We've got an integrator who wants a powered knee-assist exoskeleton for the right leg, for one customer's packing hall. The packers there squat to low crates and lead up a step with the right leg, about 300 rises a shift. They want 52 N·m of help straightening the knee at the bottom of a squat, 26 N·m still there at 65° of bend, and it has to keep up with a knee moving at 240°/s. It should cover straight to 105°. If somebody drops into a squat, reckon on 100 N·m at the end of the bend, and 65 N·m when a leg swings straight. Cut the power and the leg must swing free. No fingers caught at the knee, please.

It's dry indoor work, always near their control unit. That offers regulated air from 0 to 7 bar on a 6 mm hose, 5 V with an analogue input on a three-pin M8 plug, and motor power if you want it. Use whatever you need. Keep the leg unit under 1.1 kg with its straps. It can stand out 90 mm from the side of the leg at most, because the aisles are tight. Stay within 490 mm above the knee axis so people can bend at the hip, and 320 mm below it because of their boots. Leg girths are about 520 mm at the upper thigh, 490 above the knee, 400 at the calf and 350 at the lower shin, and some people are up to 40 mm bigger at each.

We'd build ten a year, and I'd like parts and labour under €6,000 each. Remember we're a small prototype shop: there's no money for moulds, we can't make composites ourselves, and one fitter puts the whole thing together.

## Design

**What the knee asks for**

52 N·m at 240°/s (4.19 rad/s) is 218 W. I allow 120° of travel, so that a 105° squat doesn't end on the stop. The leg feels the torque as a couple between two cuffs on each limb: 52,000 / 120 = 433 N on each shank cuff and 52,000 / 139 = 374 N on each thigh cuff. These forces act at the leg's middle, 82 to 101 mm beside the frame, so everything between cuff and knee must also take twist.

**Design decisions**

1. **Air muscle beside the thigh.**
   - A 1 N·m electric motor would need a 52:1 reducer. The wearer would then swing 52² = 2,700 times its inertia with the power off.
   - An air cylinder for 1,500 N at 0.6 MPa needs 2,500 mm², a 56 mm bore, with a rod and seals that drag.
   - A fluidic muscle of 20 mm bore gives that pull, weighs 227 g and goes limp when vented. Valves stay in the control unit.

2. **A 35 mm rope radius.**
   - 1,500 N × 0.035 m = 52.5 N·m, and 120° takes 73.3 mm of stroke. That is 22.6% of the 324 mm bladder, which can give 25%, or 81 mm.
   - At 30 mm the torque would be 45 N·m. At 40 mm the stroke would be 84 mm. Both fail.
   - The muscle is made to order, rated 8 bar and proof-tested to 12. Beyond 105° of bend the controller holds it to 6 bar, which keeps the pull to 1,500 N.

3. **Slack taken up inside the muscle.**
   - When the wearer straightens a vented knee, the muscle stays long and 73 mm of rope goes loose.
   - A closed pipe inside the bladder holds a light spring and a stopper on the rope, with 78 mm of travel. The stopper meets the gland when the muscle pulls.
   - A wall 1.2 mm off the pulley's rim and a roller 0.2 mm off the rope keep the 3 mm rope in its groove.

4. **The muscle's tube is the thigh's backbone.**
   - It is a bought carbon tube, 45 mm outside and 43.8 inside, which leaves room for the bladder to swell. Half its plies run lengthwise for bending and half at 45° for twist.
   - Near the knee the wall is 1 mm. At the yoke's mouth the stress is 52,000 / 1,488 + 1,500 / 138 = 46 MPa. Where the wall has thinned to 0.6 mm, 151 mm from the knee axis, 80% of the moment is left: 0.8 × 52,000 / 917 + 1,500 / 84 = 63 MPa. A 100 N·m drop with the muscle at 7 bar makes this 0.8 × 100,000 / 917 + 1,750 / 84 = 108 MPa, which the tube's maker must confirm for this lay-up.
   - Aluminium of the same size would weigh 2.7 / 1.55 × 53 = 92 g instead of 53.

5. **A metal fork at the knee.**
   - A bearing on the leg's side alone would leave the rope overhung by 19.5 mm. A milled 7075 yoke therefore carries the inner bearing and both stops, and a cheek on its two posts carries the outer one.
   - Should the controller's limit fail, the muscle pulls 1,750 N at 7 bar. The outer bearing takes 19.5 / 24.5 of that, 1,400 N. If the shin pushes as one force midway between its cuffs, that is 1,750 × 35 / 190 = 322 N. At the leg's middle, it adds 322 × 90.5 / 24.5 = 1,190 N.
   - The sum of 2.6 kN compares with the bearing's 8.6 kN. A 100 N·m drop loads the inner bearing more: up to 100,000 / 32.4 = 3.1 kN from the stop. The shin's push loads this bearing the opposite way, so it doesn't add to that. PTFE-lined spherical plain bearings suit a slow swing, and the fork's give doesn't cock them.

6. **A bonded shank.**
   - A milled 7075 head enters a stock 40 × 20 × 1 mm carbon tube over 35.5 mm. Glue holds it and two blind rivets lock it.
   - The pulley drives the head through a peg, so the shaft carries no torque and needs no key.

7. **Printed nylon for shape.**
   - Covers, beam and cuffs are sintered PA12. At ten a year the price aim and the lack of moulds rule out moulded shells.
   - Nylon alone would be a weak frame, so metal and carbon carry the long load paths.
   - Each thigh cuff has four M4 screws, 33 × 66 mm apart, on 4 mm bulkheads that lead its twist into the tube. The shank cuffs are bonded round three sides of theirs.

8. **Stops that give first.** A 5 mm rubber pad meets the link at each end of travel. After 3° more the yoke's metal bears.

9. **Angle from a potentiometer on the axis.** It is a bought 10 kΩ part for 10 million turns, and suits the price aim. A rubber bush joins it to the knee shaft.

**Hose and wires**

The 6 mm hose pushes into an M5 fitting at the muscle's hip end. Three wires run from a keyed plug under the cover, through the hollow beam, to an M8 socket. Both stay on the thigh, so neither crosses the joint.

**Making**

- Sintered PA12: housing, lid, cover, beam, link guard and end, sensor bracket, cuff shells and strap loops. A 5 mm hole lets the powder out of the link end.
- Milled 7075: yoke, cheek and link head, from flat bar. Inside corners keep a cutter's radius.
- Turned: cap, shaft, pulley, gland, plug, stopper, guide roller and its axle. The cap, pulley and gland are finished on the mill.
- Cut from sheet: socket plate, rubber coupling and stop pads.
- Sawn from drawn tube: strap pins and take-up pipe. The spring is coiled.
- Cut from foam and webbing: pads and straps.
- Bought: muscle, carbon tubes, rope, bearings, potentiometer, connectors, knobs and fasteners.

**Assembly by one fitter**

1. Slide the yoke into the housing, then bond tube and thigh beam. Anodising or a glass ply keeps carbon off aluminium.
2. Build the shank, set its shaft in the inner bearing and fit the circlip from the leg's side.
3. Swage and proof-load the rope, close the take-up and screw it into the muscle.
4. Slide the muscle in from the hip and hook the rope into the pulley. Turn the cap until the rope is just taut at full bend, then lock it.
5. Fit the cheek, lid, sensor, socket and cover.
6. Fit cuffs, pads and straps.

For service, rope, gland, spring and pipe unscrew from the muscle as one spare part. A window in the lid, under the cover, shows the rope.

**Check against the brief**

| Target | Verdict |
|---|---|
| 52 N·m in a deep squat | To be tested; 52.5 calculated at 120° and 6 bar, but at 105° the muscle is 9 mm shorter and needs more pressure |
| 26 N·m at 65° | To be tested; estimated to hold down to about 55° |
| 240°/s | To be tested; the air fitting's 2.5 mm hexagon is the narrow point |
| Straight to 105° | Met, 0 to 120° |
| 100 N·m at full bend | Missed at the cuffs: if all of it passes through them, a shank shell may crack from about 75 N·m (estimate). The cuff shells need thicker walls, worked out for 100 N·m with reserve; that uses some of the 165 g left to 1.1 kg |
| 65 N·m at straight | To be tested; nylon near its strength, so the thicker walls need reserve here too |
| 300 rises a shift | Missed by the estimate; nylon notches may see 34 MPa, against about 25 for repeated loads. They need wider radii that bring this below 25, then an endurance test |
| Free without power | To be tested; it needs a dump valve that vents the muscle when power fails. The brief names none, so the integrator must confirm that the control unit has one |
| Fingers | Missed between the cuffs, whose shells close to about 12 mm behind the fully bent knee (estimate). A finger needs 25 mm: the two cuffs nearest the knee must move away from it, how far to be worked out with the higher cuff forces. Beside the link 29 mm stay at pad contact, about 26 with the pads crushed; 25 at contact would leave only 22 |
| Under 1.1 kg | To be weighed; my aim was 810 g, and the estimate with straps, pads and knobs is about 935 g |
| 90 mm from the leg | Met, 76 mm from the lower shin's side out to the housing's sleeve, the widest place |
| 490 mm above, 320 mm below | Met, 440 mm with the stud fully drawn in, and 282 mm |
| Leg girths | Fit met, hold to be tested; at least 106 mm of the 150 mm hook-and-loop lap remains on the largest leg, and 50 mm is needed at 52 N·m, so 50 × 100 / 52 = 96 mm at 100. The 50 mm is an estimate, and 10 mm is little to spare. A 100 mm lap would leave 56. Cuffs moved away from the knee pull harder on their straps, and the lap must then be worked out again |
| Hose, plug and 5 V | Met; 6 mm push-in fitting, three-pole M8 socket, and 5 V / 10 kΩ = 0.5 mA |
| Dry hall | Met; the knee has an open slot and no water seal |
| €6,000 | Not costed; quotes for parts, muscle and thigh tube and the fitter's hours must be added up before release. Printing without moulds, stock shank tube and bought sensor serve it |

The nylon cuffs are the weak link I took for their price, and nobody should squat in them as they are. They must be inspected after any fall into the stop.

Open points, which the model below doesn't show yet:
- Stronger shells and eased notches: no release until both, and the strap laps with them, pass their load tests.
- Cuff places: no release until the finger gaps, the slot's too, measure 25 mm with the link pressed onto the yoke's metal.

design.py (build123d, millimetres) builds the pieces and their assembly, and ends with product, the parts list, where each made piece names the folder of its shop programs. Its other words: bodies: what moves as one, the first standing still; joins: how the copies of a body hold; joints: a tree, each at 0 in the pose drawn; holds_by: the pair that keeps a setting, or hand, or load; stops: copies that meet at the end of a range; couples: gears, screws, belts and cables; springs: their two ends; cables: drawn only; order: each copy with the way it comes from, and how far; show: about six seconds of the product at work; stands: false if it is held, hung or bolted down; mounted: what a wall, door or bench holds; set: formed after fitting; in_place: wound, tied or threaded where it sits; yearly: how many are made in a year; spec: the ratings, loads, sizes and flows of such a product; turn: leaves its place by turning; drives: what moves each axis. Part 1 of 3:

FILE: design.py
"""Knee-assist exoskeleton for the right leg. An air muscle in the thigh tube pulls a rope off a pulley on the shank link."""
import math

from build123d import *

# Thigh and shank pieces have the knee axis as Z, pointing away from the leg. X runs toward the foot, Y to the front, and the rope lies in Z = 0.

THIGH_SLOPE = 16
FLEXION = 101
FLEXION_MAX = 120
PITCH_R = 35  # the rope's radius on the pulley: the stroke is 22.6% of the bladder, which can give 25
MM_PER_DEGREE = math.radians(PITCH_R)
STROKE = FLEXION_MAX * MM_PER_DEGREE
CONTRACTION = (FLEXION_MAX - FLEXION) * MM_PER_DEGREE
PEAK_TORQUE, CUFF_PUSH = 52, 290
SWING_TORQUE, SQUAT_TORQUE = 65, 100  # on the stops: a shank that swings straight, and a wearer who sinks into a full squat
MUSCLE_PULL = 1750  # at 7 bar and free length, should the controller's limit of 1500 N fail

# Plays and brass inserts
BOND, PILOT_PLAY, SEAM = 0.2, 0.4, 0.4  # the glue line beside a sintered face, the play of a sintered pilot, and the gap round the lid
FRAME = "PA12"
WALL = 0.8
CLEARANCE_HOLE = {3: 3.4, 4: 4.5, 5: 5.5}
INSERT_LENGTH = {3: 4, 4: 6, 5: 6}
INSERT_BOSS_D = 9
LEAD_IN = 0.4
MILL_R, LONG_MILL_R, ROOT_R = 3.2, 5.2, 1.5  # the inside corners of milled pieces

# Tube, collar and sleeve, from the hip to the knee
TIP_X, TUBE_Y = -436, 38
TUBE_D = 45
TUBE_WALL = 0.6  # toward the hip, where the bladder swells most
BUTT_WALL, BUTT_L, BUTT_TAPER_L = 1, 38, 50  # at the knee more plies build the wall up inward, and run out past the lower cuff
BAND_X, BAND_END_X, BAND_D = -226, -204, 50
COLLAR_D = 48
SLEEVE_X, SLEEVE_END_X, SLEEVE_D = -150, -53, 51
SPIGOT_L, LAND_L = 4, 4  # of the beam in the sleeve, and of a ring that is bonded on the tube
PORT_TURN = 35  # the air port looks to the rear, and so far outward
PORT_SLOT_W = 11

# Thigh beam
BEAM_X = -322
BEAM_Y = -6
BEAM_Z = -9
BACK_Z, BEAM_FRONT_Y = -26.5, 28  # the frame's face toward the leg, and the beam's wall under the tube
LUG_Y = -12  # the rear screws of the cuffs stand in lugs behind the beam
LUG_H, LUG_RIB = INSERT_LENGTH[4] + 3, (9, 6)
FOOT_Y, FOOT_R = 59, 2  # and the front ones in a foot under the tube
BULKHEAD_T, CRADLE_W = 4, 12  # the walls that lead a cuff's twist into the tube, and their bond on it
BULKHEAD_WINDOW_AT, BULKHEAD_WINDOW_D, CUFF_WINDOW = (16, -19), 8, (21, 38, 3)  # where they and the frame between them carry least
CRADLE_Z, CRADLE_T, GUSSET = 3, 1.2, 7  # the upper cradle reaches round the tube so far, and each wall blends into the tube's side
FOOT_RIB_H, GUSSET_TOE_Y, GUSSET_Z = 3, 5, 12  # its ribs in front of the tube, and its gussets, which meet the tube's back at a tangent
SOCKET_AT = (3.5, -17.5)
PLATE_SCREWS = [(15.5, -21.5), (23.5, -22.5)]
PLATE_T, PLATE_Y = 2, 27

# Knee housing, lid and cover
HOUSING_R, HOUSING_TAPER = 63, 15
PARTING_Z, LID_Z, LID_EDGE_R = -2.5, 8.5, 4
EAR_AT, EAR_R, EAR_ROOT = (-34, 52), 16, (-48, 49.5)
TAIL_X, TAIL_SCREW_AT, FRAME_SCREW_Z = -86, (-79, 3), 7
RAMP_X, RAMP_FOOT_X = -94, -140
RIDGE, RIDGE_W, RIDGE_H = [(-46, 9), (-21, 3), (-2.5, 3)], 4, 1  # on the ramp, from its top
LID_BOSS_Z, LID_BOSS_D = 5.5, 12  # the lid's feet under these two screws
HOOD_X, HOOD_NOSE_L, HOOD_NOSE_D = -47.5, 5, 25  # shuts in the muscle's end where it leaves the sleeve
FINGER_GAP = 29  # what stays between the link and the slot's ends at pad contact: about 26 with the pads crushed, and a finger needs 25
FENCE_Z, FENCE_SPAN, FLOOR_RIBS = -23.6, (200, 420), (240, 300, 360, 420)  # a low wall and ribs on the floor, under the link's head
KEEPER_GAP, KEEPER_SPAN = 1.2, (186, 460)  # a wall round the pulley keeps the rope in its groove and fingers out
LID_WINDOW_R, LID_WINDOW_W, LID_WINDOW_SPAN = 30, 20, (25, 90)
LID_RIBS, LID_RIB_ROOT = [(236, 1.6, 0.5), (288, 1, 0.5), (356, 1.6, 4.6)], 20  # angle, thickness and underside of each: the pulley's rim passes under the last
TAIL_DOUBLER = (-75, -57, 8)  # its ends and width, under the root of the lid's tail
COVER_Z = 23.5
COVER_HUB_R, SECTOR_R, SECTOR_AT = 30, 52, (4, 1)
SECTOR_LOW_Y, SECTOR_LEAD = -14, ((-42, 20), (-24, 52))
NECK_X, NECK_Y = -67, 2
COVER_PCD, COVER_SCREW_ANGLE, COVER_POST_D = 32, -4, 6.4
WIRE_D, CABLE_DROP, CABLE_Z, CABLE_SLOT = 1.1, (-62, 6.5), -13, (7.5, 4.5)  # every slot lets the plug through

# The knee's fork: a yoke on the end of the carbon tube carries the inner bearing and both stops, and a cheek on its two posts the outer bearing
YOKE_X, YOKE_FLANGE, YOKE_BACK_Z, STRUT_Z = -58, 5, -24, -17.5
YOKE_REAR_Y, YOKE_FRONT_Y, YOKE_CORNER_R, YOKE_REAR_R = 12, 57.5, 5, 15
FERRULE_D, FERRULE_L, FERRULE_BOND = 47.2, 32, 0.15  # it spreads the posts' push and pull round the tube
FERRULE_ROOT_L, FERRULE_NOSE_D = 5, 46.9  # past its root the tube has taken up its share, and it is thinner
MOUTH_D, MOUTH_Y = 34, 36.6  # lets the muscle's end follow the rope toward the pulley
FUNNEL_L, FUNNEL_FLAT, FUNNEL_FLAT_ANGLE, FUNNEL_CORNER_R = 7, 1.4, 15, 10  # the chamfer on the muscle's end rides over the flat
POSTS = [((-52.5, 14), 10.4, 7, 4), ((-53, 57.5), 8, 5, 3)]  # the place and diameter of each, the cheek's spigot in it, and its screw
STRUT_W, FAR_STRUT_W, FAR_STRUT_Y, BRACE_W, STRUT_BLEND = 8, 5.2, 54, 5, 10
STRUT_POCKET, STRUT_POCKET_Z = [((-30, 8), 2.6), ((-18, 2.5), 4.5)], -19.5  # in the near strut's back: the place and radius of each end, and its floor
POST_HOLLOW_D, POST_HOLLOW_Z = 4.5, -8.5  # the near post is drilled from the back, up to its thread
CHEEK_Z, CHEEK_T, CHEEK_LEGS, SPUR_W, SPIGOT_H, SPIGOT_PLAY, ROOT_RELIEF = 4, 3, (9, 5.5), 4.5, 2.5, 0.02, 0.4
SEAT_BOSS_D, SEAT_LIP_D, EAR_BOSS_D, AXLE_EYE_D = 24, 16.5, 9, 7.5
OVERRUN = 3  # degrees that a pad gives before the link meets the stop's metal face
STOP_REACH, STOP_L, STOP_LAND, STOP_WALL, STOP_R = (42, 44.5), 18.5, 3, 6.5, 46  # measured along the link's flank and behind it; both stops lie inside the link's guard
BUFFER_SIZE, BUFFER_SEAT_R = (13, 8, 5), 2.6

# Bearings, shaft and pulley
BEARING_BORE, BEARING_D, BEARING_W, BEARING_RING_W, BALL_D = 10, 19, 9, 6, 16  # spherical plain bearing GE 10 C to ISO 12240-1, which the fork's give does not cock
INNER_BEARING_Z, OUTER_BEARING_Z = -19.5, 5  # their middles
BEARING_GRIP, JOURNAL_PLAY, END_FLOAT = 0.02, 0.02, 0.3
SHAFT_GRIP, SHAFT_COLLAR_D, SHAFT_BORE, SHAFT_HOLLOW_D, SHAFT_HOLLOW_Z = 0.04, 13, 7, 6, -24
CIRCLIP_T, CIRCLIP_LUG, CIRCLIP_B, CIRCLIP_HOLE, CIRCLIP_GAP, CIRCLIP_GROOVE, CIRCLIP_SLOT, CIRCLIP_EDGE = 1, 3.3, 1.8, 1.5, 2.4, 9.6, 1.1, 1  # DIN 471
PULLEY_R, PULLEY_TOP_Z, PULLEY_WEB, PULLEY_RIM_R, PULLEY_DISC_R = 40, 2.8, 2, 30, 29
PULLEY_SECTOR, PULLEY_CORNER_R = (62, 222), 3.5
PULLEY_SCREW_AT, HEEL_SCREW_R, PULLEY_PLAY = (24, 9), 16, 0.05  # the screws keep off the neck of the arm, which twists most
PULLEY_WINDOW_PCD, PULLEY_WINDOW_D, PULLEY_WINDOW_ANGLES = 39, 13, (105, 198, 244, 290)
PEG_X, PEG_D, PEG_H = 23, 7, 2.5  # takes the torque, and clocks the pulley
ROPE_D, GROOVE_W = 3, 3.2
ANCHOR_ANGLE, NIPPLE_D, NIPPLE_L, NIPPLE_HOLE, NIPPLE_TAIL = 75, 7, 7, 7.2, 7
ROLLER_X, ROLLER_D, ROLLER_W, ROLLER_PLAY = -20, 14, 6, 0.2  # it lies on the rope where that enters the groove
AXLE_D, AXLE_HEAD_D, AXLE_HEAD_H, AXLE_END_D, AXLE_GRIP = 5, 7.5, 0.8, 4, 0.03
COUPLING_L, COUPLING_SQUEEZE = 3, 0.15

# Shank link: a light-metal head on the shaft, bonded and riveted into a carbon tube
LINK_W, LINK_L, LINK_END_R, LINK_EDGE_R = 40, 282, 12, 2
LINK_Z, LINK_BACK_Z = -4, -24
LINK_WALL, LINK_BOND, END_SPIGOT_L = 1, 0.3, 5
END_WALL, END_BULKHEAD_T, POWDER_HOLE_D = 0.8, 1.2, 5
HEAD_R, HEAD_BACK_Z = 48, -16
GUARD_T, GUARD_RIM, GUARD_COLLAR, GUARD_SPOKES, GUARD_SPOKE_W = 1, 3, 4, range(ANCHOR_ANGLE, 300, 70), 4
HUB_D, HUB_TOP_Z, HUB_CHAMFER, LINK_TAP_L = 18, -1, 0.3, 7
HEEL_ANGLE, HEEL_L, HEEL_ROOT_R, HEEL_TIP_R, HEEL_STEP, HEEL_Z = 152, 42, 7, 2.5, 20, -8.5  # meets the extension stop
ARM_X, KEEL_X, KEEL_R, KEEL_WALL = 49.5, 26, 3, 2.5  # from the keel on, arm and tang are one closed box
TANG_X, TANG_WALL, TANG_EDGE_R, SHOULDER_R, BOX_R, TANG_POCKET_L = 85, 0.9, 1.2, 1, 6.2, 29
RIVET_X, RIVET_PITCH, RIVET_D, RIVET_HOLE, RIVET_HEAD, RIVET_BULB, RIVET_MANDREL = 72, 18, 3.2, 3.3, (6.7, 1.3), 4.6, 2  # on the leg's side

# Air muscle and its slack take-up
# The muscle is made to order: rated for 8 bar and proof-tested to 12, with short end fittings, the lower one bored through
BLADDER_L, BLADDER_BORE, BLADDER_D = 324, 20, 25
FITTING_L, FITTING_D, HEAD_L, HEAD_D = 23, 30, 12, 20
MUSCLE_END_X = -52  # at full flexion, with the bladder at its free length
MUSCLE_TOP_X = MUSCLE_END_X - BLADDER_L - 2 * FITTING_L
STUD_D, STUD_PITCH, STUD_L = 10, 1.25, MUSCLE_TOP_X - TIP_X
PORT_X, PORT_SEAT = HEAD_L / 2, 8
DRAW_IN, LET_OUT = 4, 2  # turning the cap sets the rope's length by so much, in half turns
CAP_H = STUD_L - DRAW_IN
CAP_FLANGE, CAP_WEB, CAP_HUB_D, CAP_SPIGOT_L, CAP_SKIRT = 2, 4, 15, 7, 1
CAP_DISC_D, CAP_OUTER_WEB = 22, 1.6  # the web is thick round the hub, where it bends most
CAP_LUG_D, CAP_LOCK_Z = 9, 6  # two lugs, one of which takes the lock screw
CAP_PIN_D, CAP_PIN_PCD = 3, 34  # for a pin spanner
GLAND_THREAD, GLAND_PITCH, GLAND_THREAD_L = 16, 1, 18.5
GLAND_D, GLAND_H, GLAND_AF, GLAND_FLOOR, GLAND_HOLE = 21, 4.5, 18, 6, 4.2
BUSH_BORE, BUSH_D, BUSH_L, BUSH_FLANGE_D, BUSH_FLANGE = 4, 5.5, 4, 9.5, 0.75
ORING_BORE, ORING_CORD, ORING_SEAT_D, ORING_SEAT_L = 14, 1.5, 17, 2.2
PIPE_D, PIPE_WALL, PIPE_SEAT_D = 11, 0.5, 11.2
PLUG_D, PLUG_L, PLUG_HEAD = 9.75, 4, 1.5
STOPPER_NOSE_D, STOPPER_NOSE_L, STOPPER_D, STOPPER_HEAD = 6.2, 30, 9.6, 3
TAKE_UP = 78  # the stroke, and some to spare
PIPE_L = STOPPER_NOSE_L + STOPPER_HEAD + TAKE_UP + PLUG_L
SPRING_D, SPRING_WIRE, SPRING_COILS, SPRING_FREE = 9, 0.6, 32, 140

# Cuffs. A shell's section is a rear wing, a base and a front wing, each wing given by its corner, slope and length.
# Three webs join it to a saddle that follows the leg, given by its centre and radius. Webs and base have windows where they carry little
STRAP_W, STRAP_T, STRAP_GAP = 40, 1, 0.1  # a stock webbing
HOOK_LAP, SEWN_LAP = 150, 20  # 96 of hook and loop hold a squat's 100 N m, and a leg 40 larger in girth takes up 44
SHELL_W, SHELL_T, SHELL_R = 50, 1, 14
SADDLE_T, SADDLE_SHORT, WEB_T, MID_WEB_T, RIB_T = 1, 11, 1.5, 1, 1.4
SADDLE_LIP = (12, 1)  # length and thickness of a doubler at each end of a saddle, where the leg presses hardest
SADDLE_SPINE = (5, 0.5)  # width and thickness of a doubler where a shank saddle bends over its middle web
SCREW_SEAT, SCREW_WELL, WELL_WALL, WELL_L = 3.5, 8.2, 1.2, 16
PIN_D, PIN_WALL, PIN_PLAY, PIN_LUG_D, PIN_SINK, STRAP_SLOT = 6, 0.6, 0.2, 11, 2.5, (42, 3.5)
WEB_X = (STRAP_SLOT[0] + WEB_T) / 2
PAD_T = 5
UPPER_THIGH_X, LOWER_THIGH_X, UPPER_SHANK_X, LOWER_SHANK_X = -262, -123, 130, 250
THIGH_SHELL = dict(rear=(-27, 31, 44), front=(70, 88, 45), saddle=((-11, -103), 87), mid_windows=[(-6, -8, 9), (8, -9, 10), (23, -11.5, 14), (42, -17, 18)],
                   base_window=(-1, 45), end_window=(-4, 56))
SHANK_SHELL = dict(rear=(-27, 74, 43), front=(36, 44, 33), saddle=((22, -86), 68), mid_windows=[], base_window=(-13, 17), end_window=(-12, 15))
CUFF_SCREW_X, CUFF_SCREW_ROWS = 16.5, (LUG_Y, 54)
UPPER_THIGH_BASE, LOWER_THIGH_BASE, SHANK_BASE = (-62, 62), (-45, 45), (-48, 27)  # along the limb
UPPER_WING, LOWER_WING = (-33, SHELL_W / 2), (-40, 42)  # the thigh shells' rear wings
VENTS, VENT_PITCH, VENT_X, VENT_SIZE = 4, 5.5, -10.5, (12, 2.5)  # in the upper one
LONG_SLOT_AT, LONG_SLOT_SIZE = (-15, -20), (36, 4)  # beside the beam in the lower one
BRIDGES, BRIDGE_SIZE, BRIDGE_GROOVE_R = [(-WEB_X, 14), (0, 4)], (16, 2), 4  # the place and width of each, their length and depth
HEAD_SPOT, WING_HEAD_AT, SHANK_HEADS_X = (4.5, 1), (17, 22), (-41, 17)  # small round heads on the shells, printed on
SKIRT, SKIRT_R, END_RIB_H = 5, 4, 3.5  # how far a base runs on past its bends, its corners, and its ribs
JAW_T, JAW_H = 1.4, 14  # the shank shells' hold on the carbon tube
JAW_RIB_T, JAW_RIB_H, JAW_RIB_TOP, JAW_RIB_R = 4, 8, 12, 6
FRONT_JAW_X, JAW_BLOCKS, JAW_BLOCK_T = -46, [(-46, -43), (-6, 6)], 4  # the front jaw runs on toward the knee, and has two blocks
KNOB_FROM_END = 14
RAIL_SPAN, RAIL_T, RAIL_H = (-10, -2), 1.5, 2
LOOP_T, LOOP_TONGUE, LOOP_BACK, LOOP_BAR, LOOP_YOKE, LOOP_TRAVEL = 5, 18, 13, 25, 5.5, 4
LOOP_ROOT_R, LOOP_SCALLOP = 4, (40, 2.5)  # at the root of each arm, and the radius and depth of a hollow in the edge between them
TEETH, TOOTH_PITCH, TOOTH_H, TOOTH_AT = 2, 2, 1, -3.5  # both keep the loop from sliding over all its travel
# The leg inside each strap: its centre and radius. With the knee straight all four centres lie on one line, which passes in front of the knee axis as a leg's middle does.
LEG_LEAN, LEG_AHEAD = 5, 8
LEG_SLOPE = math.tan(math.radians(LEG_LEAN))
UPPER_THIGH_LEG, LOWER_THIGH_LEG = ((LEG_AHEAD + UPPER_THIGH_X * LEG_SLOPE, -101), 83), ((LEG_AHEAD + LOWER_THIGH_X * LEG_SLOPE, -97), 78)
UPPER_SHANK_LEG, LOWER_SHANK_LEG = ((LEG_AHEAD + UPPER_SHANK_X * LEG_SLOPE, -86), 63), ((LEG_AHEAD + LOWER_SHANK_X * LEG_SLOPE, -82), 56)

# Conductive-plastic potentiometer without end stops, 13 mm with an M6 bush and a D shaft, and its bracket
POT_D, POT_DEPTH, POT_BUSH, POT_BUSH_L, POT_HOLE = 13, 9, 6, 5, 6.3
POT_SHAFT, POT_LEN, POT_FLAT, POT_FLAT_L = 3, 10, 2.5, 4.5
POT_NUT, POT_NUT_H, POT_TAB, POT_TAB_D = 8, 2, 5, 1.5
HEADER_REACH, HEADER_Z, HEADER_WALL, CONTACT_PITCH, CONNECTOR_SIZE, PLUG_GRIP = 11, -5.5, 0.6, 1.5, (6, 5, 3.4), 0.04  # JST ZH, three poles
BRACKET_D, BRACKET_T, BRACKET_LEG_W, BRACKET_EAR_T, BRACKET_KEY = SEAT_BOSS_D, 1.2, 6, 1.5, (3, 2)

# M8 sensor socket to IEC 61076-2-104
SOCKET_SPOTS = [(1.47, 0.85), (-1.47, 0.85), (0, -1.7)]
SOCKET_PIN, SOCKET_MATE, SOCKET_CORE, SOCKET_DEEP, SOCKET_THREAD, SOCKET_HOLE = 1, 8, 5.4, 7, 10, 10.2
SOCKET_FACE, SOCKET_TAIL, SOCKET_CUP, SOCKET_FLANGE, SOCKET_NUT, SOCKET_NUT_H = 3, 12, 3, 13, 12, 2.5

# Round push-in fitting, M5, for a 6 mm hose, tightened by a hex key through its mouth
AIR_TUBE, AIR_D, AIR_THREAD_L, AIR_BODY, AIR_KEY = 6, 5, 4, 10, 2.5
AIR_H, AIR_COLLAR, AIR_INSERT = 14, 2.5, 14

# Star knob to DIN 6336
KNOB_D, KNOB_H, KNOB_HUB, KNOB_HUB_H, KNOB_CORE, KNOB_CORE_H, KNOB_STUD = 25, 16, 12, 8, 6, 10, 10

UP = (Align.CENTER, Align.CENTER, Align.MIN)
DOWN = (Align.CENTER, Align.CENTER, Align.MAX)


def polar(radius, angle):
    return Vector(radius * math.cos(math.radians(angle)), radius * math.sin(math.radians(angle)))


def stations(start, heading, moves):
    """The point and heading before each move and after the last. A move is a straight length, or (radius, degrees to the left)."""
    found = [(Vector(start), heading)]
    for move in moves:
        point, heading = found[-1]
        if isinstance(move, tuple):
            side = math.copysign(move[0], move[1])
            found.append((point + polar(side, heading + 90) - polar(side, heading + move[1] + 90), heading + move[1]))
        else:
            found.append((point + polar(move, heading), heading))
    return found


def band(start, heading, moves, left, right):
    """The face between two lines that run beside a path, at these distances to its left."""
    marks = stations(start, heading, moves)
    beside = lambda mark, distance: mark[0] + polar(distance, mark[1] + 90)
    with BuildSketch() as strip:
        with BuildLine():
            for distance in (left, right):
                for move, a, b in zip(moves, marks, marks[1:]):
                    if isinstance(move, tuple):
                        halfway = stations(*a, [(move[0], move[1] / 2)])[-1]
                        ThreePointArc(beside(a, distance), beside(halfway, distance), beside(b, distance))
                    else:
                        Line(beside(a, distance), beside(b, distance))
            for end in (marks[0], marks[-1]):
                Line(beside(end, left), beside(end, right))
        make_face()
    return Sketch([face if face.normal_at().Z > 0 else -face for face in strip.faces()])


def tangent(a, b):
    """Heading and length of the straight from circle a to circle b. A circle is (centre, radius), the radius negative if it is passed clockwise."""
    step, rise = Vector(b[0]) - Vector(a[0]), b[1] - a[1]
    return math.degrees(math.atan2(step.Y, step.X) - math.asin(rise / step.length)), math.sqrt(step.length**2 - rise**2)


def wrapped(*circles):
    """The face inside a belt that runs counter-clockwise round these circles."""
    headings = [tangent(a, b)[0] for a, b in zip(circles, circles[1:] + circles[:1])]
    on = lambda circle, heading: Vector(circle[0]) + polar(circle[1], heading - 90)
    with BuildSketch() as outline:
        with BuildLine():
            for k, circle in enumerate(circles):
                arriving, leaving = headings[k - 1], headings[k]
                ThreePointArc(on(circle, arriving), on(circle, arriving + (leaving - arriving) % 360 / 2), on(circle, leaving))
                Line(on(circle, leaving), on(circles[(k + 1) % len(circles)], leaving))
        make_face()
    return Sketch([face if face.normal_at().Z > 0 else -face for face in outline.faces()])


def bar(a, b, width):
    return wrapped((a, width / 2), (b, width / 2))


def blended(sketch, radius):
    """The same outline with a radius in every inside corner, as a cutter leaves it."""
    face = sketch.face()
    outside = face.outer_wire().offset_2d(radius).offset_2d(-radius)
    return Sketch([Face(outside, [hole.offset_2d(-radius).offset_2d(radius) for hole in face.inner_wires()])])


def turned(profile):
    """A solid of revolution about Z from (radius, z) corners."""
    with BuildPart() as solid:
        with BuildSketch(Plane.XZ):
            Polygon(*profile, align=None)
        revolve(axis=Axis.Z)
    return solid.part


def across_tube(x):
    """The plane across the tube at x, with its origin on the tube's axis."""
    return Plane(origin=(x, TUBE_Y, 0), x_dir=(0, 1, 0), z_dir=(1, 0, 0))


def rod(d, x0, x1):
    """A cylinder on the tube's axis."""
    return Solid.make_cylinder(d / 2, x1 - x0, across_tube(x0))


def block(x0, x1, y0, y1, z0, z1):
    return Solid.make_box(x1 - x0, y1 - y0, z1 - z0, Plane(origin=(x0, y0, z0)))


def insert_hole(thread):
    """The hole for a heat-set insert, down from z = 0, with room for the screw's tip."""
    return Solid.make_cylinder((thread + 1) / 2, INSERT_LENGTH[thread] + 1.5, Plane(origin=(0, 0, 0), z_dir=(0, 0, -1)))


def ring(d, bore, z0, z1):
    with BuildPart() as solid:
        with BuildSketch(Plane.XY.offset(z0)):
            Circle(d / 2)
            Circle(bore / 2, mode=Mode.SUBTRACT)
        extrude(amount=z1 - z0)
    return solid.part


def spots(radius, angles):
    return [tuple(polar(radius, angle))[:2] for angle in angles]


FLIP = Rot(180, 0, 0)
TUBE_X, TUBE_END_X, TUBE_SEAT_D = TIP_X + CAP_FLANGE, YOKE_X - YOKE_FLANGE, TUBE_D + 2 * BOND
TANG_W, TANG_Z, TANG_BACK_Z = LINK_W - 2 * (LINK_WALL + LINK_BOND), LINK_Z - LINK_WALL - LINK_BOND, LINK_BACK_Z + LINK_WALL + LINK_BOND
HUB_BACK_Z = INNER_BEARING_Z + BEARING_W / 2
HEEL_TIP = polar(HEEL_L, HEEL_ANGLE)
FLANK_SLOPE = tangent(((0, 0), -HUB_D / 2), ((ARM_X, TANG_W / 2), 0))[0]  # of the link's arm, which widens from its hub to the tube
HEEL_SLOPE = tangent(((0, 0), -HEEL_ROOT_R), (HEEL_TIP, -HEEL_TIP_R))[0]
# The link's heel meets one stop at full extension, and its arm the other at full flexion: the heading of that flank, its distance from the axis, the way it moves, and the stop's top and reach
STOPS = [(HEEL_SLOPE, HEEL_ROOT_R, 1, HEEL_Z, STOP_REACH[0]), (-FLEXION_MAX - FLANK_SLOPE, HUB_D / 2, -1, TANG_BACK_Z + BUFFER_SIZE[1] + 0.5, STOP_REACH[1])]
SEAT_TOP_Z, CHEEK_TOP_Z = INNER_BEARING_Z + BEARING_RING_W / 2, CHEEK_Z + CHEEK_T
CHEEK_BOSS_Z, CHEEK_LIP_Z = CHEEK_Z - SPIGOT_H, OUTER_BEARING_Z + BEARING_RING_W / 2
CHEEK_BOSS_TOP_Z = CHEEK_LIP_Z + 1
COUPLING_Z = OUTER_BEARING_Z - COUPLING_L / 2  # in the middle of the bearing's ball, where the shaft only tilts
COVER_SCREW_ANGLES = [COVER_SCREW_ANGLE + 120 * k for k in range(3)]
COVER_SCREWS = spots(COVER_PCD / 2, COVER_SCREW_ANGLES)
KEY_ANGLE = COVER_SCREW_ANGLE + 60
POST_Z = COVER_Z - WALL - BRACKET_EAR_T
POT_Z = COVER_Z - WALL - POT_DEPTH - PILOT_PLAY
POT_PLACE = Pos(0, 0, POT_Z) * Rot(0, 0, 90 + COVER_SCREW_ANGLE) * FLIP * Rot(0, 0, 180)  # its header looks at the cover's neck
PULLEY_HOLES = [PULLEY_SCREW_AT, (PULLEY_SCREW_AT[0], -PULLEY_SCREW_AT[1]), *spots(HEEL_SCREW_R, [HEEL_ANGLE])]
ROLLER_AT = (ROLLER_X, PITCH_R + (ROPE_D + ROLLER_D) / 2 + ROLLER_PLAY)
RIVETS = [(RIVET_X, side * RIVET_PITCH / 2) for side in (1, -1)]
SLEEVE_REAR_Y = TUBE_Y - SLEEVE_D / 2


def flank(stop, overrun=0):
    """The plane of the link's leading flank at a stop, or so many degrees past it. X runs out along the flank, Z away from the link."""
    heading, distance, side, *_ = stop
    heading += side * overrun
    return Plane(origin=polar(distance, heading + side * 90), x_dir=polar(1, heading), z_dir=polar(1, heading + side * 90))


def behind_stop(stop, along, behind, overrun=OVERRUN):
    """A point given along a stop's metal face and behind it."""
    return tuple(flank(stop, overrun).from_local_coords((along, 0, behind)))[:2]


STOP_PADS = [Pos(0, 0, stop[3] - BUFFER_SIZE[1] / 2) * flank(stop).location * Pos(stop[4] - STOP_LAND - BUFFER_SEAT_R - BUFFER_SIZE[0] / 2, 0) for stop in STOPS]


def cuff_screws(x=0):
    """Where a thigh cuff's four screws stand."""
    return [(x + along, y) for y in CUFF_SCREW_ROWS for along in (-CUFF_SCREW_X, CUFF_SCREW_X)]


# ---------------------------------------------------------------- the knee's fork

(NEAR_POST, NEAR_POST_D, *_), (FAR_POST, FAR_POST_D, *_) = POSTS


def yoke_section():
    """The yoke's flange, seen along the tube."""
    r = YOKE_CORNER_R
    return wrapped(((TUBE_Y, 0), FERRULE_D / 2), ((YOKE_REAR_Y + r, 0), r), ((YOKE_REAR_Y + YOKE_REAR_R, YOKE_BACK_Z + YOKE_REAR_R), YOKE_REAR_R),
                   ((YOKE_FRONT_Y - r, YOKE_BACK_Z + r), r))


def yoke_walls():
    """The plan of the two posts, and of the flange and ferrule behind them."""
    rear, front = NEAR_POST[1] - NEAR_POST_D / 2, FAR_POST[1] + FAR_POST_D / 2
    with BuildSketch() as plan:
        with Locations((YOKE_X, rear)):
            Rectangle(YOKE_FLANGE + FERRULE_L, front - rear, align=(Align.MAX, Align.MIN))
        for (x, y), d, *_ in POSTS:
            with Locations((x, y)):
                Circle(d / 2)
                Rectangle(x - YOKE_X, d, align=(Align.MAX, Align.CENTER))
    return blended(plan.sketch, LONG_MILL_R)


def stop_plan(stop):
    """A stop's wall. It lies inside the link's guard, and leaves a cutter's way beside the post."""
    first, last = stop[4] - STOP_L, stop[4]
    with BuildSketch() as plan:
        Polygon(*[behind_stop(stop, *corner) for corner in ((first, 0), (last, 0), (last, STOP_WALL), (first, STOP_WALL))][:: stop[2]], align=None)
        Circle(STOP_R, mode=Mode.INTERSECT)
        with Locations(NEAR_POST):
            Circle(NEAR_POST_D / 2 + 2 * MILL_R, mode=Mode.SUBTRACT)
    return plan.sketch


def pad_seat(stop):
    """The recess in a stop's face, open toward the axis so that the pad can bulge."""
    first, last, depth = stop[4] - STOP_L - 2 * BUFFER_SEAT_R, stop[4] - STOP_LAND, BUFFER_SIZE[2]
    with BuildSketch() as plan:
        Polygon(*[behind_stop(stop, *corner, 0) for corner in ((first, -depth), (last, -depth), (last, depth), (first, depth))][:: stop[2]], align=None)
        fillet(plan.vertices(), BUFFER_SEAT_R)
    return plan.sketch


def yoke_plan():
    """The yoke's foot: a strut from each post to the bearing, and a braced arm for the flexion stop."""
    extension, flexion = STOPS
    far, middle = (FAR_POST[0], FAR_STRUT_Y), STOP_WALL / 2
    with BuildSketch() as plan:
        add(blended(Circle(SEAT_BOSS_D / 2, mode=Mode.PRIVATE) + bar((0, 0), far, FAR_STRUT_W), STRUT_BLEND))
        add([yoke_walls(), bar((0, 0), NEAR_POST, STRUT_W), stop_plan(extension), stop_plan(flexion)])
        add(bar(behind_stop(flexion, 0, middle - 1), behind_stop(flexion, flexion[4] - STOP_L + middle, middle), STOP_WALL - 1))
        add(bar(behind_stop(flexion, flexion[4] - 4, middle), (NEAR_POST[0] + 1, NEAR_POST[1] - 2), BRACE_W))
    return blended(plan.sketch, MILL_R)


def funnel_section():
    """The funnel's wide end, seen along the tube. A flat leaves the flange thicker where the far post bends it."""
    shoulder = TUBE_D / 2 - TUBE_WALL
    with BuildSketch() as section:
        with Locations(Pos(TUBE_Y, 0) * Rot(0, 0, FUNNEL_FLAT_ANGLE)):
            Circle(shoulder)
            with Locations((shoulder - FUNNEL_FLAT, 0)):
                Rectangle(TUBE_D, TUBE_D, align=(Align.MIN, Align.CENTER), mode=Mode.SUBTRACT)
        fillet(section.edges().filter_by(GeomType.LINE).vertices(), FUNNEL_CORNER_R)
    return section.sketch


def make_knee_yoke():
    """Takes the muscle's pull, the leg's twist and the stops' blows from the bearings to the carbon tube, which bears on its shoulder."""
    bore = TUBE_D / 2 + FERRULE_BOND
    with BuildPart() as yoke:
        extrude(Pos(0, 0, YOKE_BACK_Z) * yoke_plan(), amount=STRUT_Z - YOKE_BACK_Z, dir=(0, 0, 1))
        extrude(Pos(0, 0, YOKE_BACK_Z) * yoke_walls(), amount=CHEEK_Z - YOKE_BACK_Z, dir=(0, 0, 1))
        split(bisect_by=Plane.YZ.offset(YOKE_X))
        with BuildSketch(Plane.XZ.offset(-TUBE_Y)):  # the root between the far post's top and the flange
            with Locations((YOKE_X, CHEEK_Z)):
                Rectangle(ROOT_R, ROOT_R, align=Align.MIN)
                Circle(ROOT_R, align=Align.MIN, mode=Mode.SUBTRACT)
        extrude(amount=TUBE_Y - FAR_POST[1] - FAR_POST_D / 2)
        with BuildSketch(Plane.YZ.offset(YOKE_X)):  # the far post keeps to the flange's outline
            with Locations((YOKE_FRONT_Y - YOKE_CORNER_R, 0)):
                Rectangle(TUBE_D, 2 * TUBE_D, align=(Align.MIN, Align.CENTER))
            add(yoke_section(), mode=Mode.SUBTRACT)
        extrude(amount=2 * FAR_POST_D, mode=Mode.SUBTRACT)
        extrude(Plane.YZ.offset(YOKE_X) * yoke_section(), amount=YOKE_FLANGE, dir=(-1, 0, 0))
        add([rod(FERRULE_NOSE_D, TUBE_END_X - FERRULE_L, TUBE_END_X), rod(FERRULE_D, TUBE_END_X - FERRULE_ROOT_L, TUBE_END_X)])
        with Locations((0, 0, YOKE_BACK_Z)):
            Cylinder(SEAT_BOSS_D / 2, SEAT_TOP_Z - YOKE_BACK_Z, align=UP)
        for stop in STOPS:
            extrude(Pos(0, 0, STRUT_Z) * stop_plan(stop), amount=stop[3] - STRUT_Z, dir=(0, 0, 1))
            extrude(Pos(0, 0, stop[3]) * pad_seat(stop), amount=BUFFER_SIZE[1], dir=(0, 0, -1), mode=Mode.SUBTRACT)
        with Locations(across_tube(TUBE_END_X).location):  # the tube's seat, and a funnel that leads the muscle's end into the mouth when it sags
            add(turned([(0, -FERRULE_L), (bore + 0.3, -FERRULE_L), (bore, 0.3 - FERRULE_L), (bore, 0), (0, 0)]), mode=Mode.SUBTRACT)
        add(Plane.YZ.offset(TUBE_END_X) * extrude(funnel_section(), amount=FUNNEL_L, taper=45, mode=Mode.PRIVATE), mode=Mode.SUBTRACT)
        add(Pos(0, MOUTH_Y - TUBE_Y) * rod(MOUTH_D, TUBE_END_X, HOOD_X), mode=Mode.SUBTRACT)
        with Locations((0, 0, SEAT_TOP_Z)):
            CounterBoreHole(SEAT_LIP_D / 2, (BEARING_D - BEARING_GRIP) / 2, BEARING_RING_W)
            CounterSinkHole(SEAT_LIP_D / 2, BEARING_D / 2 + LEAD_IN, counter_sink_angle=90)
        for at, _, spigot_d, thread in POSTS:
            with Locations((*at, CHEEK_Z)):
                CounterBoreHole(thread / 2, spigot_d / 2, SPIGOT_H + 0.7, 3.25 * thread)
        extrude(Pos(0, 0, YOKE_BACK_Z) * wrapped(*STRUT_POCKET), amount=STRUT_POCKET_Z - YOKE_BACK_Z, dir=(0, 0, 1), mode=Mode.SUBTRACT)
        with Locations((*NEAR_POST, YOKE_BACK_Z)):
            Cylinder(POST_HOLLOW_D / 2, POST_HOLLOW_Z - YOKE_BACK_Z, align=UP, mode=Mode.SUBTRACT)
    return yoke.part


def cheek_plan():
    """A leg to each post, lobes for the cover's screws, and spurs on the far leg for the guide roller and the lid's ear."""
    along = Vector(FAR_POST).normalized()
    with BuildSketch() as plan:
        Circle(SEAT_BOSS_D / 2)
        for (at, d, *_), width in zip(POSTS, CHEEK_LEGS):
            add(wrapped(((0, 0), width / 2 + 1), (at, width / 2)))
            with Locations(at):
                Circle(d / 2 + 0.2)
        for at in COVER_SCREWS:
            add(bar((0, 0), at, COVER_POST_D))
        for at, d in ((ROLLER_AT, AXLE_EYE_D), (EAR_AT, EAR_BOSS_D)):
            add(bar(along * along.dot(Vector(at)), at, SPUR_W))
            with Locations(at):
                Circle(d / 2)
    return blended(plan.sketch, MILL_R)


def make_knee_cheek():
    """Carries the outer bearing. Two spigots place it in the yoke's posts and take the shear, and two screws hold it down."""
    with BuildPart() as cheek:
        extrude(Pos(0, 0, CHEEK_Z) * cheek_plan(), amount=CHEEK_T, dir=(0, 0, 1))
        with Locations((0, 0, CHEEK_BOSS_Z)):
            Cylinder(SEAT_BOSS_D / 2, CHEEK_BOSS_TOP_Z - CHEEK_BOSS_Z, align=UP)
        with Locations((*EAR_AT, CHEEK_BOSS_Z)):
            Cylinder(EAR_BOSS_D / 2, SPIGOT_H, align=UP)
        with Locations((*EAR_AT, LID_BOSS_Z)):  # for the lid's foot
            Cylinder(LID_BOSS_D / 2 + 1, CHEEK_T, align=UP, mode=Mode.SUBTRACT)
            Hole(5 / 2)
        for at, _, spigot_d, thread in POSTS:
            with Locations((*at, CHEEK_BOSS_Z)):
                add(turned([(0, 0), ((spigot_d - SPIGOT_PLAY) / 2 - 0.3, 0), ((spigot_d - SPIGOT_PLAY) / 2, 0.3), ((spigot_d - SPIGOT_PLAY) / 2, SPIGOT_H), (0, SPIGOT_H)]))
            with Locations((*at, CHEEK_TOP_Z)):
                CounterSinkHole((thread + 0.2) / 2, 1.12 * thread, counter_sink_angle=90)
        with Locations((YOKE_X, FAR_POST[1], CHEEK_Z)):  # a step clears the far post's root
            Box(2 * ROOT_R, FAR_POST_D, ROOT_RELIEF, align=UP, mode=Mode.SUBTRACT)
        with Locations(Pos(0, 0, CHEEK_BOSS_Z) * FLIP):
            CounterBoreHole(SEAT_LIP_D / 2, (BEARING_D - BEARING_GRIP) / 2, CHEEK_LIP_Z - CHEEK_BOSS_Z)
            CounterSinkHole(SEAT_LIP_D / 2, BEARING_D / 2 + LEAD_IN, counter_sink_angle=90)
        with Locations(*COVER_SCREWS):  # M3
            Hole(3 / 2)
        with Locations(ROLLER_AT):
            Hole(AXLE_END_D / 2)
    return cheek.part


# ---------------------------------------------------------------- thigh frame


def knee_outline(inset=0):
    """The round of the housing, drawn out into an ear in front of the sleeve."""
    return wrapped(((0, 0), HOUSING_R - inset), (EAR_AT, EAR_R - inset), (EAR_ROOT, EAR_R - inset))


def sleeve(inset=0):
    """The sleeve. Toward the leg it runs out into a flat foot."""
    corners = [((y, BACK_Z + FOOT_R), FOOT_R - inset) for y in (BEAM_FRONT_Y, FOOT_Y - FOOT_R)]
    with BuildPart() as solid:
        extrude(Plane.YZ.offset(SLEEVE_X) * wrapped(((TUBE_Y, 0), SLEEVE_D / 2 - inset), *corners), amount=EAR_ROOT[0] - SLEEVE_X, dir=(1, 0, 0))
    return solid.part


def knee_body(inset=0):
    """The bowl, which narrows toward the leg, with the sleeve and the root of the thigh beam, which ramps up to the lid's tail."""
    side = [(SLEEVE_X, BACK_Z + inset), (EAR_ROOT[0], BACK_Z + inset), (EAR_ROOT[0], LID_Z - 2 - inset), (RAMP_X, LID_Z - 2 - inset),
            (RAMP_FOOT_X, BEAM_Z - inset), (SLEEVE_X, BEAM_Z - inset)]
    with BuildPart() as solid:
        with BuildSketch(Plane.XZ.offset(-BEAM_Y - inset)):
            Polygon(*side, align=None)
        extrude(amount=BEAM_Y + inset - TUBE_Y)
        rear = solid.faces().sort_by(Axis.Y)[0].edges()
        fillet([e for e in rear if SLEEVE_X < e.center().X < EAR_ROOT[0] and e.center().Z > BACK_Z + 1], 2 - inset)
        add(sleeve(inset))
        extrude(Pos(0, 0, PARTING_Z) * knee_outline(inset), amount=BACK_Z + inset - PARTING_Z, taper=HOUSING_TAPER)
    return solid.part


def bulkheads(x):
    """Two walls across the hollow frame, each from a rear insert of a cuff to a front one, with a way for the sensor's lead."""
    with BuildPart() as walls:
        for screw_x, screw_y in cuff_screws(x)[2:]:
            add(block(screw_x - BULKHEAD_T / 2, screw_x + BULKHEAD_T / 2, BEAM_Y, TUBE_Y + SLEEVE_D, BACK_Z, SLEEVE_D))
            with Locations((screw_x, screw_y, BACK_Z)):
                Cylinder(INSERT_BOSS_D / 2, -BACK_Z / 2, align=UP)
            with BuildSketch(Plane.YZ.offset(screw_x)):
                with Locations(SOCKET_AT):
                    SlotOverall(CABLE_SLOT[0] + 1, CABLE_SLOT[1])
                with Locations(BULKHEAD_WINDOW_AT):
                    Circle(BULKHEAD_WINDOW_D / 2)
            extrude(amount=BULKHEAD_T, both=True, mode=Mode.SUBTRACT)
    return walls.part

def lugs(x):
    """Lugs on the beam's rear wall that hold a cuff's rear inserts."""
    with BuildPart() as pair:
        with BuildSketch(Plane.XY.offset(BACK_Z)):
            with Locations(*cuff_screws(x)[:2]):
                Circle(INSERT_BOSS_D / 2)
                Rectangle(INSERT_BOSS_D, BEAM_Y - LUG_Y + WALL, align=(Align.CENTER, Align.MIN))
        extrude(amount=LUG_H)
        for screw_x, _ in cuff_screws(x)[:2]:  # a rib leads each lug's pull into its bulkhead, above the lead's way
            with BuildSketch(Plane.YZ.offset(screw_x)):
                with Locations((BEAM_Y + WALL / 2, BACK_Z + LUG_H)):
                    Polygon((-LUG_RIB[0], 0), (0, 0), (0, LUG_RIB[1]), align=None)
            extrude(amount=BULKHEAD_T / 2, both=True)
    return pair.part


def cuff_window(x):
    """A window under the tube, between a cuff's bulkheads, where the frame carries little. The cuff hides it."""
    with BuildPart() as window:
        with BuildSketch(Plane.XY.offset(BACK_Z)):
            with Locations((x, TUBE_Y)):
                RectangleRounded(*CUFF_WINDOW)
        extrude(amount=BEAM_Z - BACK_Z)
    return window.part


def beside_link(side, along, beside):
    """A point given along the link and beside it, when it is at full extension (1) or at full flexion (-1)."""
    angle = 0 if side > 0 else -FLEXION_MAX
    return tuple(polar(along, angle) + polar(beside, angle + side * 90))[:2]


def arc_wall(radius, span, z0, z1):
    """A round wall about the knee axis, outside this radius."""
    with BuildPart() as wall:
        with BuildSketch(Plane.XZ.rotated((0, 0, span[0]))):
            with Locations((radius, z0)):
                Rectangle(WALL, z1 - z0, align=Align.MIN)
        revolve(axis=Axis.Z, revolution_arc=span[1] - span[0])
    return wall.part


def make_knee_housing():
    """A shell round the yoke. Its sleeve is bonded on the carbon tube and carries the lower thigh cuff."""
    floor, slot_end = BACK_Z + WALL, LINK_W / 2 + FINGER_GAP
    with BuildPart() as cradles:
        for x, _ in cuff_screws(LOWER_THIGH_X)[:2]:
            add(rod(TUBE_SEAT_D + 2 * WALL, x - CRADLE_W / 2, x + CRADLE_W / 2))
        split(bisect_by=Plane.XY.offset(GUSSET_Z), keep=Keep.BOTTOM)
    with BuildPart() as hollow:
        add(knee_body(WALL))
        add(bulkheads(LOWER_THIGH_X), mode=Mode.SUBTRACT)
        add(cradles.part, mode=Mode.SUBTRACT)
        for side in (1, -1):  # a wall at each end of the slot bars a finger's way to the rope
            with BuildSketch(Plane.XY.offset(BACK_Z)):
                add(bar(*[beside_link(side, along, slot_end + WALL / 2) for along in (HEAD_R / 2 - 2, HOUSING_R)], WALL))
            extrude(amount=PARTING_Z - BACK_Z, mode=Mode.SUBTRACT)
    with BuildPart() as housing:
        add(knee_body())
        with BuildSketch(Plane.YZ.offset(LOWER_THIGH_X + CUFF_SCREW_X)):
            Polygon((SLEEVE_REAR_Y - GUSSET, 0), (SLEEVE_REAR_Y + WALL, 0), (SLEEVE_REAR_Y + 2 * WALL, GUSSET + WALL), align=None)
        extrude(amount=GUSSET / 2, both=True)
        with BuildSketch(Plane.YZ.offset(LOWER_THIGH_X - CUFF_SCREW_X)):
            Polygon((SLEEVE_REAR_Y - GUSSET, BEAM_Z), (SLEEVE_REAR_Y + 3 * WALL, BEAM_Z), (SLEEVE_REAR_Y + WALL, CRADLE_Z), align=None)
        extrude(amount=GUSSET / 2, both=True)
        add(hollow.part, mode=Mode.SUBTRACT)
        add(rod(TUBE_SEAT_D, SLEEVE_X, TUBE_END_X), mode=Mode.SUBTRACT)
        add(block(YOKE_X - SEAM, 0, BEAM_Y, 2 * HOUSING_R, PARTING_Z, SLEEVE_D), mode=Mode.SUBTRACT)  # room for the lid and its tail
        add(block(TAIL_X, 0, BEAM_Y, TUBE_Y, PARTING_Z, LID_Z - WALL - SEAM), mode=Mode.SUBTRACT)
        with BuildSketch(Plane.XY.offset(floor)):  # the slot in which the link swings
            ends = [[beside_link(side, along, slot_end) for along in (0, 2 * HOUSING_R)] for side in (-1, 1)]
            Polygon((0, 0), *ends[0], *spots(3 * HOUSING_R, [-FLEXION_MAX / 2]), *ends[1][::-1], align=None)
        extrude(amount=-floor, mode=Mode.SUBTRACT)
        add(arc_wall(HEAD_R - WALL, FENCE_SPAN, floor, FENCE_Z))
        with BuildSketch(Plane.XY.offset(floor)):
            for angle in FLOOR_RIBS:
                Rectangle(HEAD_R - WALL / 2, 2 * WALL, rotation=angle, align=(Align.MIN, Align.CENTER))
        extrude(amount=YOKE_BACK_Z - BOND - floor)
        add(ring(SEAT_BOSS_D, BEARING_D, floor, YOKE_BACK_Z))  # bonded to the yoke, which so steadies the floor
        Cylinder(BEARING_D / 2, -BACK_Z, align=DOWN, mode=Mode.SUBTRACT)  # for the circlip and its pliers
        add(lugs(LOWER_THIGH_X))
        add(cuff_window(LOWER_THIGH_X), mode=Mode.SUBTRACT)
        with BuildSketch(Plane(origin=(RAMP_X, 0, LID_Z - 2), x_dir=(RAMP_X - RAMP_FOOT_X, 0, LID_Z - 2 - BEAM_Z), z_dir=(BEAM_Z + 2 - LID_Z, 0, RAMP_X - RAMP_FOOT_X))):
            for a, b in zip(RIDGE, RIDGE[1:]):  # a ridge runs aslant up the ramp
                add(bar(a, b, RIDGE_W))
        extrude(amount=RIDGE_H, taper=30)
        with BuildSketch(Plane.XY.offset(LID_BOSS_Z)):  # the boss under the lid's tail, on a wall across the root
            with Locations(TAIL_SCREW_AT):
                Circle(INSERT_BOSS_D / 2 + 0.5)
                Rectangle(TAIL_SCREW_AT[0] - TAIL_X + WALL, BULKHEAD_T, align=(Align.MAX, Align.CENTER))
        extrude(amount=PARTING_Z - 1 - LID_BOSS_Z)
        add(block(TAIL_X - 2 * WALL, TAIL_X, BEAM_Y + WALL / 2, SLEEVE_REAR_Y + WALL, PARTING_Z - 1, LID_Z - 2 - WALL / 2))
        with Locations((*TAIL_SCREW_AT, LID_BOSS_Z)):
            add(insert_hole(5), mode=Mode.SUBTRACT)
        with Locations(*[Pos(x, y, BACK_Z) * FLIP for x, y in cuff_screws(LOWER_THIGH_X)]):
            add(insert_hole(4), mode=Mode.SUBTRACT)
    return housing.part


def lid_body(inset=0):
    """The lid with its tail, the sleeve's closed end and the hood over the muscle's end."""
    bottom, hood, nose = PARTING_Z + SEAM, MOUTH_D / 2 + WALL - inset, HOOD_NOSE_D / 2 + WALL - inset
    with BuildPart() as tail:
        add(block(TAIL_X + SEAM, -HEAD_R, BEAM_Y + inset, TUBE_Y, bottom, LID_Z - inset))
        fillet(tail.edges().filter_by(Axis.X).group_by(Axis.Z)[-1].sort_by(Axis.Y)[0], 2 - inset)
    with BuildPart() as solid:
        extrude(Pos(0, 0, bottom) * knee_outline(inset), amount=LID_Z - inset - bottom)
        fillet(solid.faces().sort_by(Axis.Z)[-1].edges(), LID_EDGE_R - inset)
        add(tail.part)
        with Locations(across_tube(SLEEVE_END_X - inset).location):
            add(turned([(0, -2 * YOKE_FLANGE), (SLEEVE_D / 2 - inset, -2 * YOKE_FLANGE), (SLEEVE_D / 2 - inset, -LEAD_IN), (SLEEVE_D / 2 - inset - LEAD_IN, 0), (0, 0)]))
        with Locations(Pos(0, MOUTH_Y - TUBE_Y) * across_tube(HOOD_X + WALL - inset).location):
            add(turned([(0, -2 * YOKE_FLANGE), (hood, -2 * YOKE_FLANGE), (hood, 0), (nose, HOOD_NOSE_L), (0, HOOD_NOSE_L)]))
        split(bisect_by=Plane.XY.offset(bottom))
    return solid.part


def make_housing_lid():
    """A cover that carries no bearing. The cheek places it, and it has play all round."""
    bottom, under, keeper = PARTING_Z + SEAM, LID_Z - WALL, PULLEY_R + KEEPER_GAP
    with BuildPart() as room:
        add(lid_body(WALL))
        with BuildSketch(Plane.XY.offset(bottom)):  # ribs from the keeper to the rim
            for angle in (KEEPER_SPAN[0], KEEPER_SPAN[1] - 35):
                with Locations(polar(keeper + WALL / 2, angle)):
                    Rectangle(HOUSING_R - keeper, WALL, rotation=angle, align=(Align.MIN, Align.CENTER))
        extrude(amount=LID_Z - bottom, mode=Mode.SUBTRACT)
        for angle, thickness, edge in LID_RIBS:  # and ribs that hold the rim off the link
            with BuildSketch(Plane.XZ.rotated((0, 0, angle))):
                Polygon((LID_RIB_ROOT, LID_Z), (LID_RIB_ROOT, under), (LID_RIB_ROOT + 1, edge), (keeper + WALL / 2, edge), (HOUSING_R, LID_Z - LID_EDGE_R), (HOUSING_R, LID_Z), align=None)
            extrude(amount=thickness / 2, both=True, mode=Mode.SUBTRACT)
        add(block(*TAIL_DOUBLER[:2], BEAM_Y, BEAM_Y + TAIL_DOUBLER[2], under - WALL, LID_Z), mode=Mode.SUBTRACT)
    with BuildPart() as lid:
        add(lid_body())
        add(room.part, mode=Mode.SUBTRACT)
        add(rod(SLEEVE_D + 2 * SEAM, TAIL_X, YOKE_X), mode=Mode.SUBTRACT)  # room for the sleeve
        add(block(TAIL_X, YOKE_X, TUBE_Y, 2 * HOUSING_R, PARTING_Z, LID_Z), mode=Mode.SUBTRACT)
        add(arc_wall(keeper, KEEPER_SPAN, bottom, under))
        with Locations((0, 0, under)):  # a collar on the cheek's boss, which also seats the sensor's bracket
            Cylinder(BRACKET_D / 2 + 1.5 * WALL, POT_Z - under, align=UP)
        for angle, *_ in LID_RIBS:  # under the cover the ribs run on to the collar and the posts
            with BuildSketch(Plane.XZ.rotated((0, 0, angle))):
                Polygon((0, LID_Z), (COVER_HUB_R - 2 * WALL, LID_Z), (COVER_HUB_R - 2 * WALL, LID_Z + 2), (COVER_PCD / 2, POST_Z - 2), (BRACKET_D / 2, POT_Z), (0, POT_Z), align=None)
            extrude(amount=WALL, both=True)
        with Locations(*[(x, y, CHEEK_TOP_Z) for x, y in COVER_SCREWS]):
            Cylinder(COVER_POST_D / 2, POST_Z - CHEEK_TOP_Z, align=UP)
            Cylinder(CLEARANCE_HOLE[3] / 2, POST_Z, align=UP, mode=Mode.SUBTRACT)
        Cylinder((BRACKET_D + PILOT_PLAY) / 2, POST_Z, align=UP, mode=Mode.SUBTRACT)
        with Locations(Pos(0, 0, POT_Z - BRACKET_T - PILOT_PLAY) * Rot(0, 0, KEY_ANGLE)):  # its key lets the bracket in one way only
            Box(BRACKET_D, BRACKET_KEY[0] + PILOT_PLAY, POST_Z, align=(Align.MIN, Align.CENTER, Align.MIN), mode=Mode.SUBTRACT)
        with Locations(*[(x, y, LID_Z) for x, y in (EAR_AT, TAIL_SCREW_AT)]):
            Cylinder(LID_BOSS_D / 2, LID_Z - LID_BOSS_Z, align=DOWN)
            CounterBoreHole(CLEARANCE_HOLE[5] / 2, 5.1, LID_Z - FRAME_SCREW_Z, LID_Z - LID_BOSS_Z)
        with BuildSketch(Plane.XY.offset(under)):  # the lead's way down, and a window under the cover through which the rope is looked over
            SlotArc(Edge.make_circle(LID_WINDOW_R, start_angle=LID_WINDOW_SPAN[0], end_angle=LID_WINDOW_SPAN[1]), LID_WINDOW_W)
            with Locations(CABLE_DROP):
                RectangleRounded(*CABLE_SLOT, 1)
        extrude(amount=WALL, mode=Mode.SUBTRACT)
    return lid.part


def make_sensor_bracket():
    """Hangs the potentiometer from the cover's screws, so that it is fitted in plain view after the lid is on."""
    floor = POT_Z - BRACKET_T
    with BuildPart() as bracket:
        with Locations((0, 0, floor)):
            Cylinder(BRACKET_D / 2, POST_Z - floor, align=UP)
        with Locations(Pos(0, 0, floor) * Rot(0, 0, KEY_ANGLE)):
            Box(BRACKET_D / 2 + BRACKET_KEY[1], BRACKET_KEY[0], BRACKET_T, align=(Align.MIN, Align.CENTER, Align.MIN))
        with BuildSketch(Plane.XY.offset(POT_Z + BRACKET_T)):  # three legs stay of its wall
            Circle(BRACKET_D)
            for angle in COVER_SCREW_ANGLES:
                Rectangle(BRACKET_D, BRACKET_LEG_W, rotation=angle, align=(Align.MIN, Align.CENTER), mode=Mode.SUBTRACT)
        extrude(amount=COVER_Z, mode=Mode.SUBTRACT)
        with BuildSketch(Plane.XY.offset(POST_Z)):  # ears
            for angle in COVER_SCREW_ANGLES:
                Rectangle(COVER_PCD / 2, BRACKET_LEG_W, rotation=angle, align=(Align.MIN, Align.CENTER))
            with Locations(*COVER_SCREWS):
                Circle(COVER_POST_D / 2)
                Circle(CLEARANCE_HOLE[3] / 2, mode=Mode.SUBTRACT)
        extrude(amount=BRACKET_EAR_T)
        with Locations(POT_PLACE):
            Cylinder(BRACKET_D / 2 - BRACKET_T, COVER_Z, align=DOWN, mode=Mode.SUBTRACT)
            Cylinder(POT_HOLE / 2, BRACKET_T, align=UP, mode=Mode.SUBTRACT)
            with Locations((POT_TAB, 0, 0)):
                Cylinder((POT_TAB_D + 0.2) / 2, BRACKET_T, align=UP, mode=Mode.SUBTRACT)
    return bracket.part


def cover_outline():
    """A hub over the sensor, a sector over the rope's path and a neck over the sensor cable."""
    neck_front = SLEEVE_REAR_Y + SEAM
    with BuildSketch() as outline:
        with Locations(SECTOR_AT):
            Circle(SECTOR_R)
        Polygon((0, SECTOR_LOW_Y), (2 * SECTOR_R, SECTOR_LOW_Y), (2 * SECTOR_R, SECTOR_R + 9), (SECTOR_LEAD[1][0], SECTOR_R + 9),
                SECTOR_LEAD[1], SECTOR_LEAD[0], align=None, mode=Mode.INTERSECT)
        Circle(COVER_HUB_R)
        Polygon((NECK_X, NECK_Y), (0, -7), (0, SECTOR_LEAD[0][1]), SECTOR_LEAD[0], (SLEEVE_END_X + 2, neck_front), (NECK_X, neck_front), align=None)
        near = lambda x, y: outline.vertices().sort_by_distance((x, y, 0))[0]
        fillet(near(SECTOR_R, SECTOR_LOW_Y), 13)
        fillet(near(-COVER_HUB_R, SECTOR_R - 10), 6)
        fillet([near(COVER_HUB_R, SECTOR_LOW_Y), near(-COVER_HUB_R, -3), near(NECK_X, NECK_Y), near(NECK_X, neck_front), near(SLEEVE_END_X + 2, neck_front), near(*SECTOR_LEAD[0])], 3)
    return outline.sketch


def make_sensor_cover():
    with BuildPart() as cover:
        extrude(Pos(0, 0, LID_Z) * cover_outline(), amount=COVER_Z - LID_Z)
        fillet(cover.faces().sort_by(Axis.Z)[-1].edges(), 1.5)
        with BuildSketch(Plane.XY.offset(LID_Z)):
            add(cover_outline())
            offset(amount=-WALL)
        extrude(amount=COVER_Z - WALL - LID_Z, mode=Mode.SUBTRACT)
        with Locations(*[(x, y, COVER_Z) for x, y in COVER_SCREWS]):
            Hole(CLEARANCE_HOLE[3] / 2)
    return cover.part
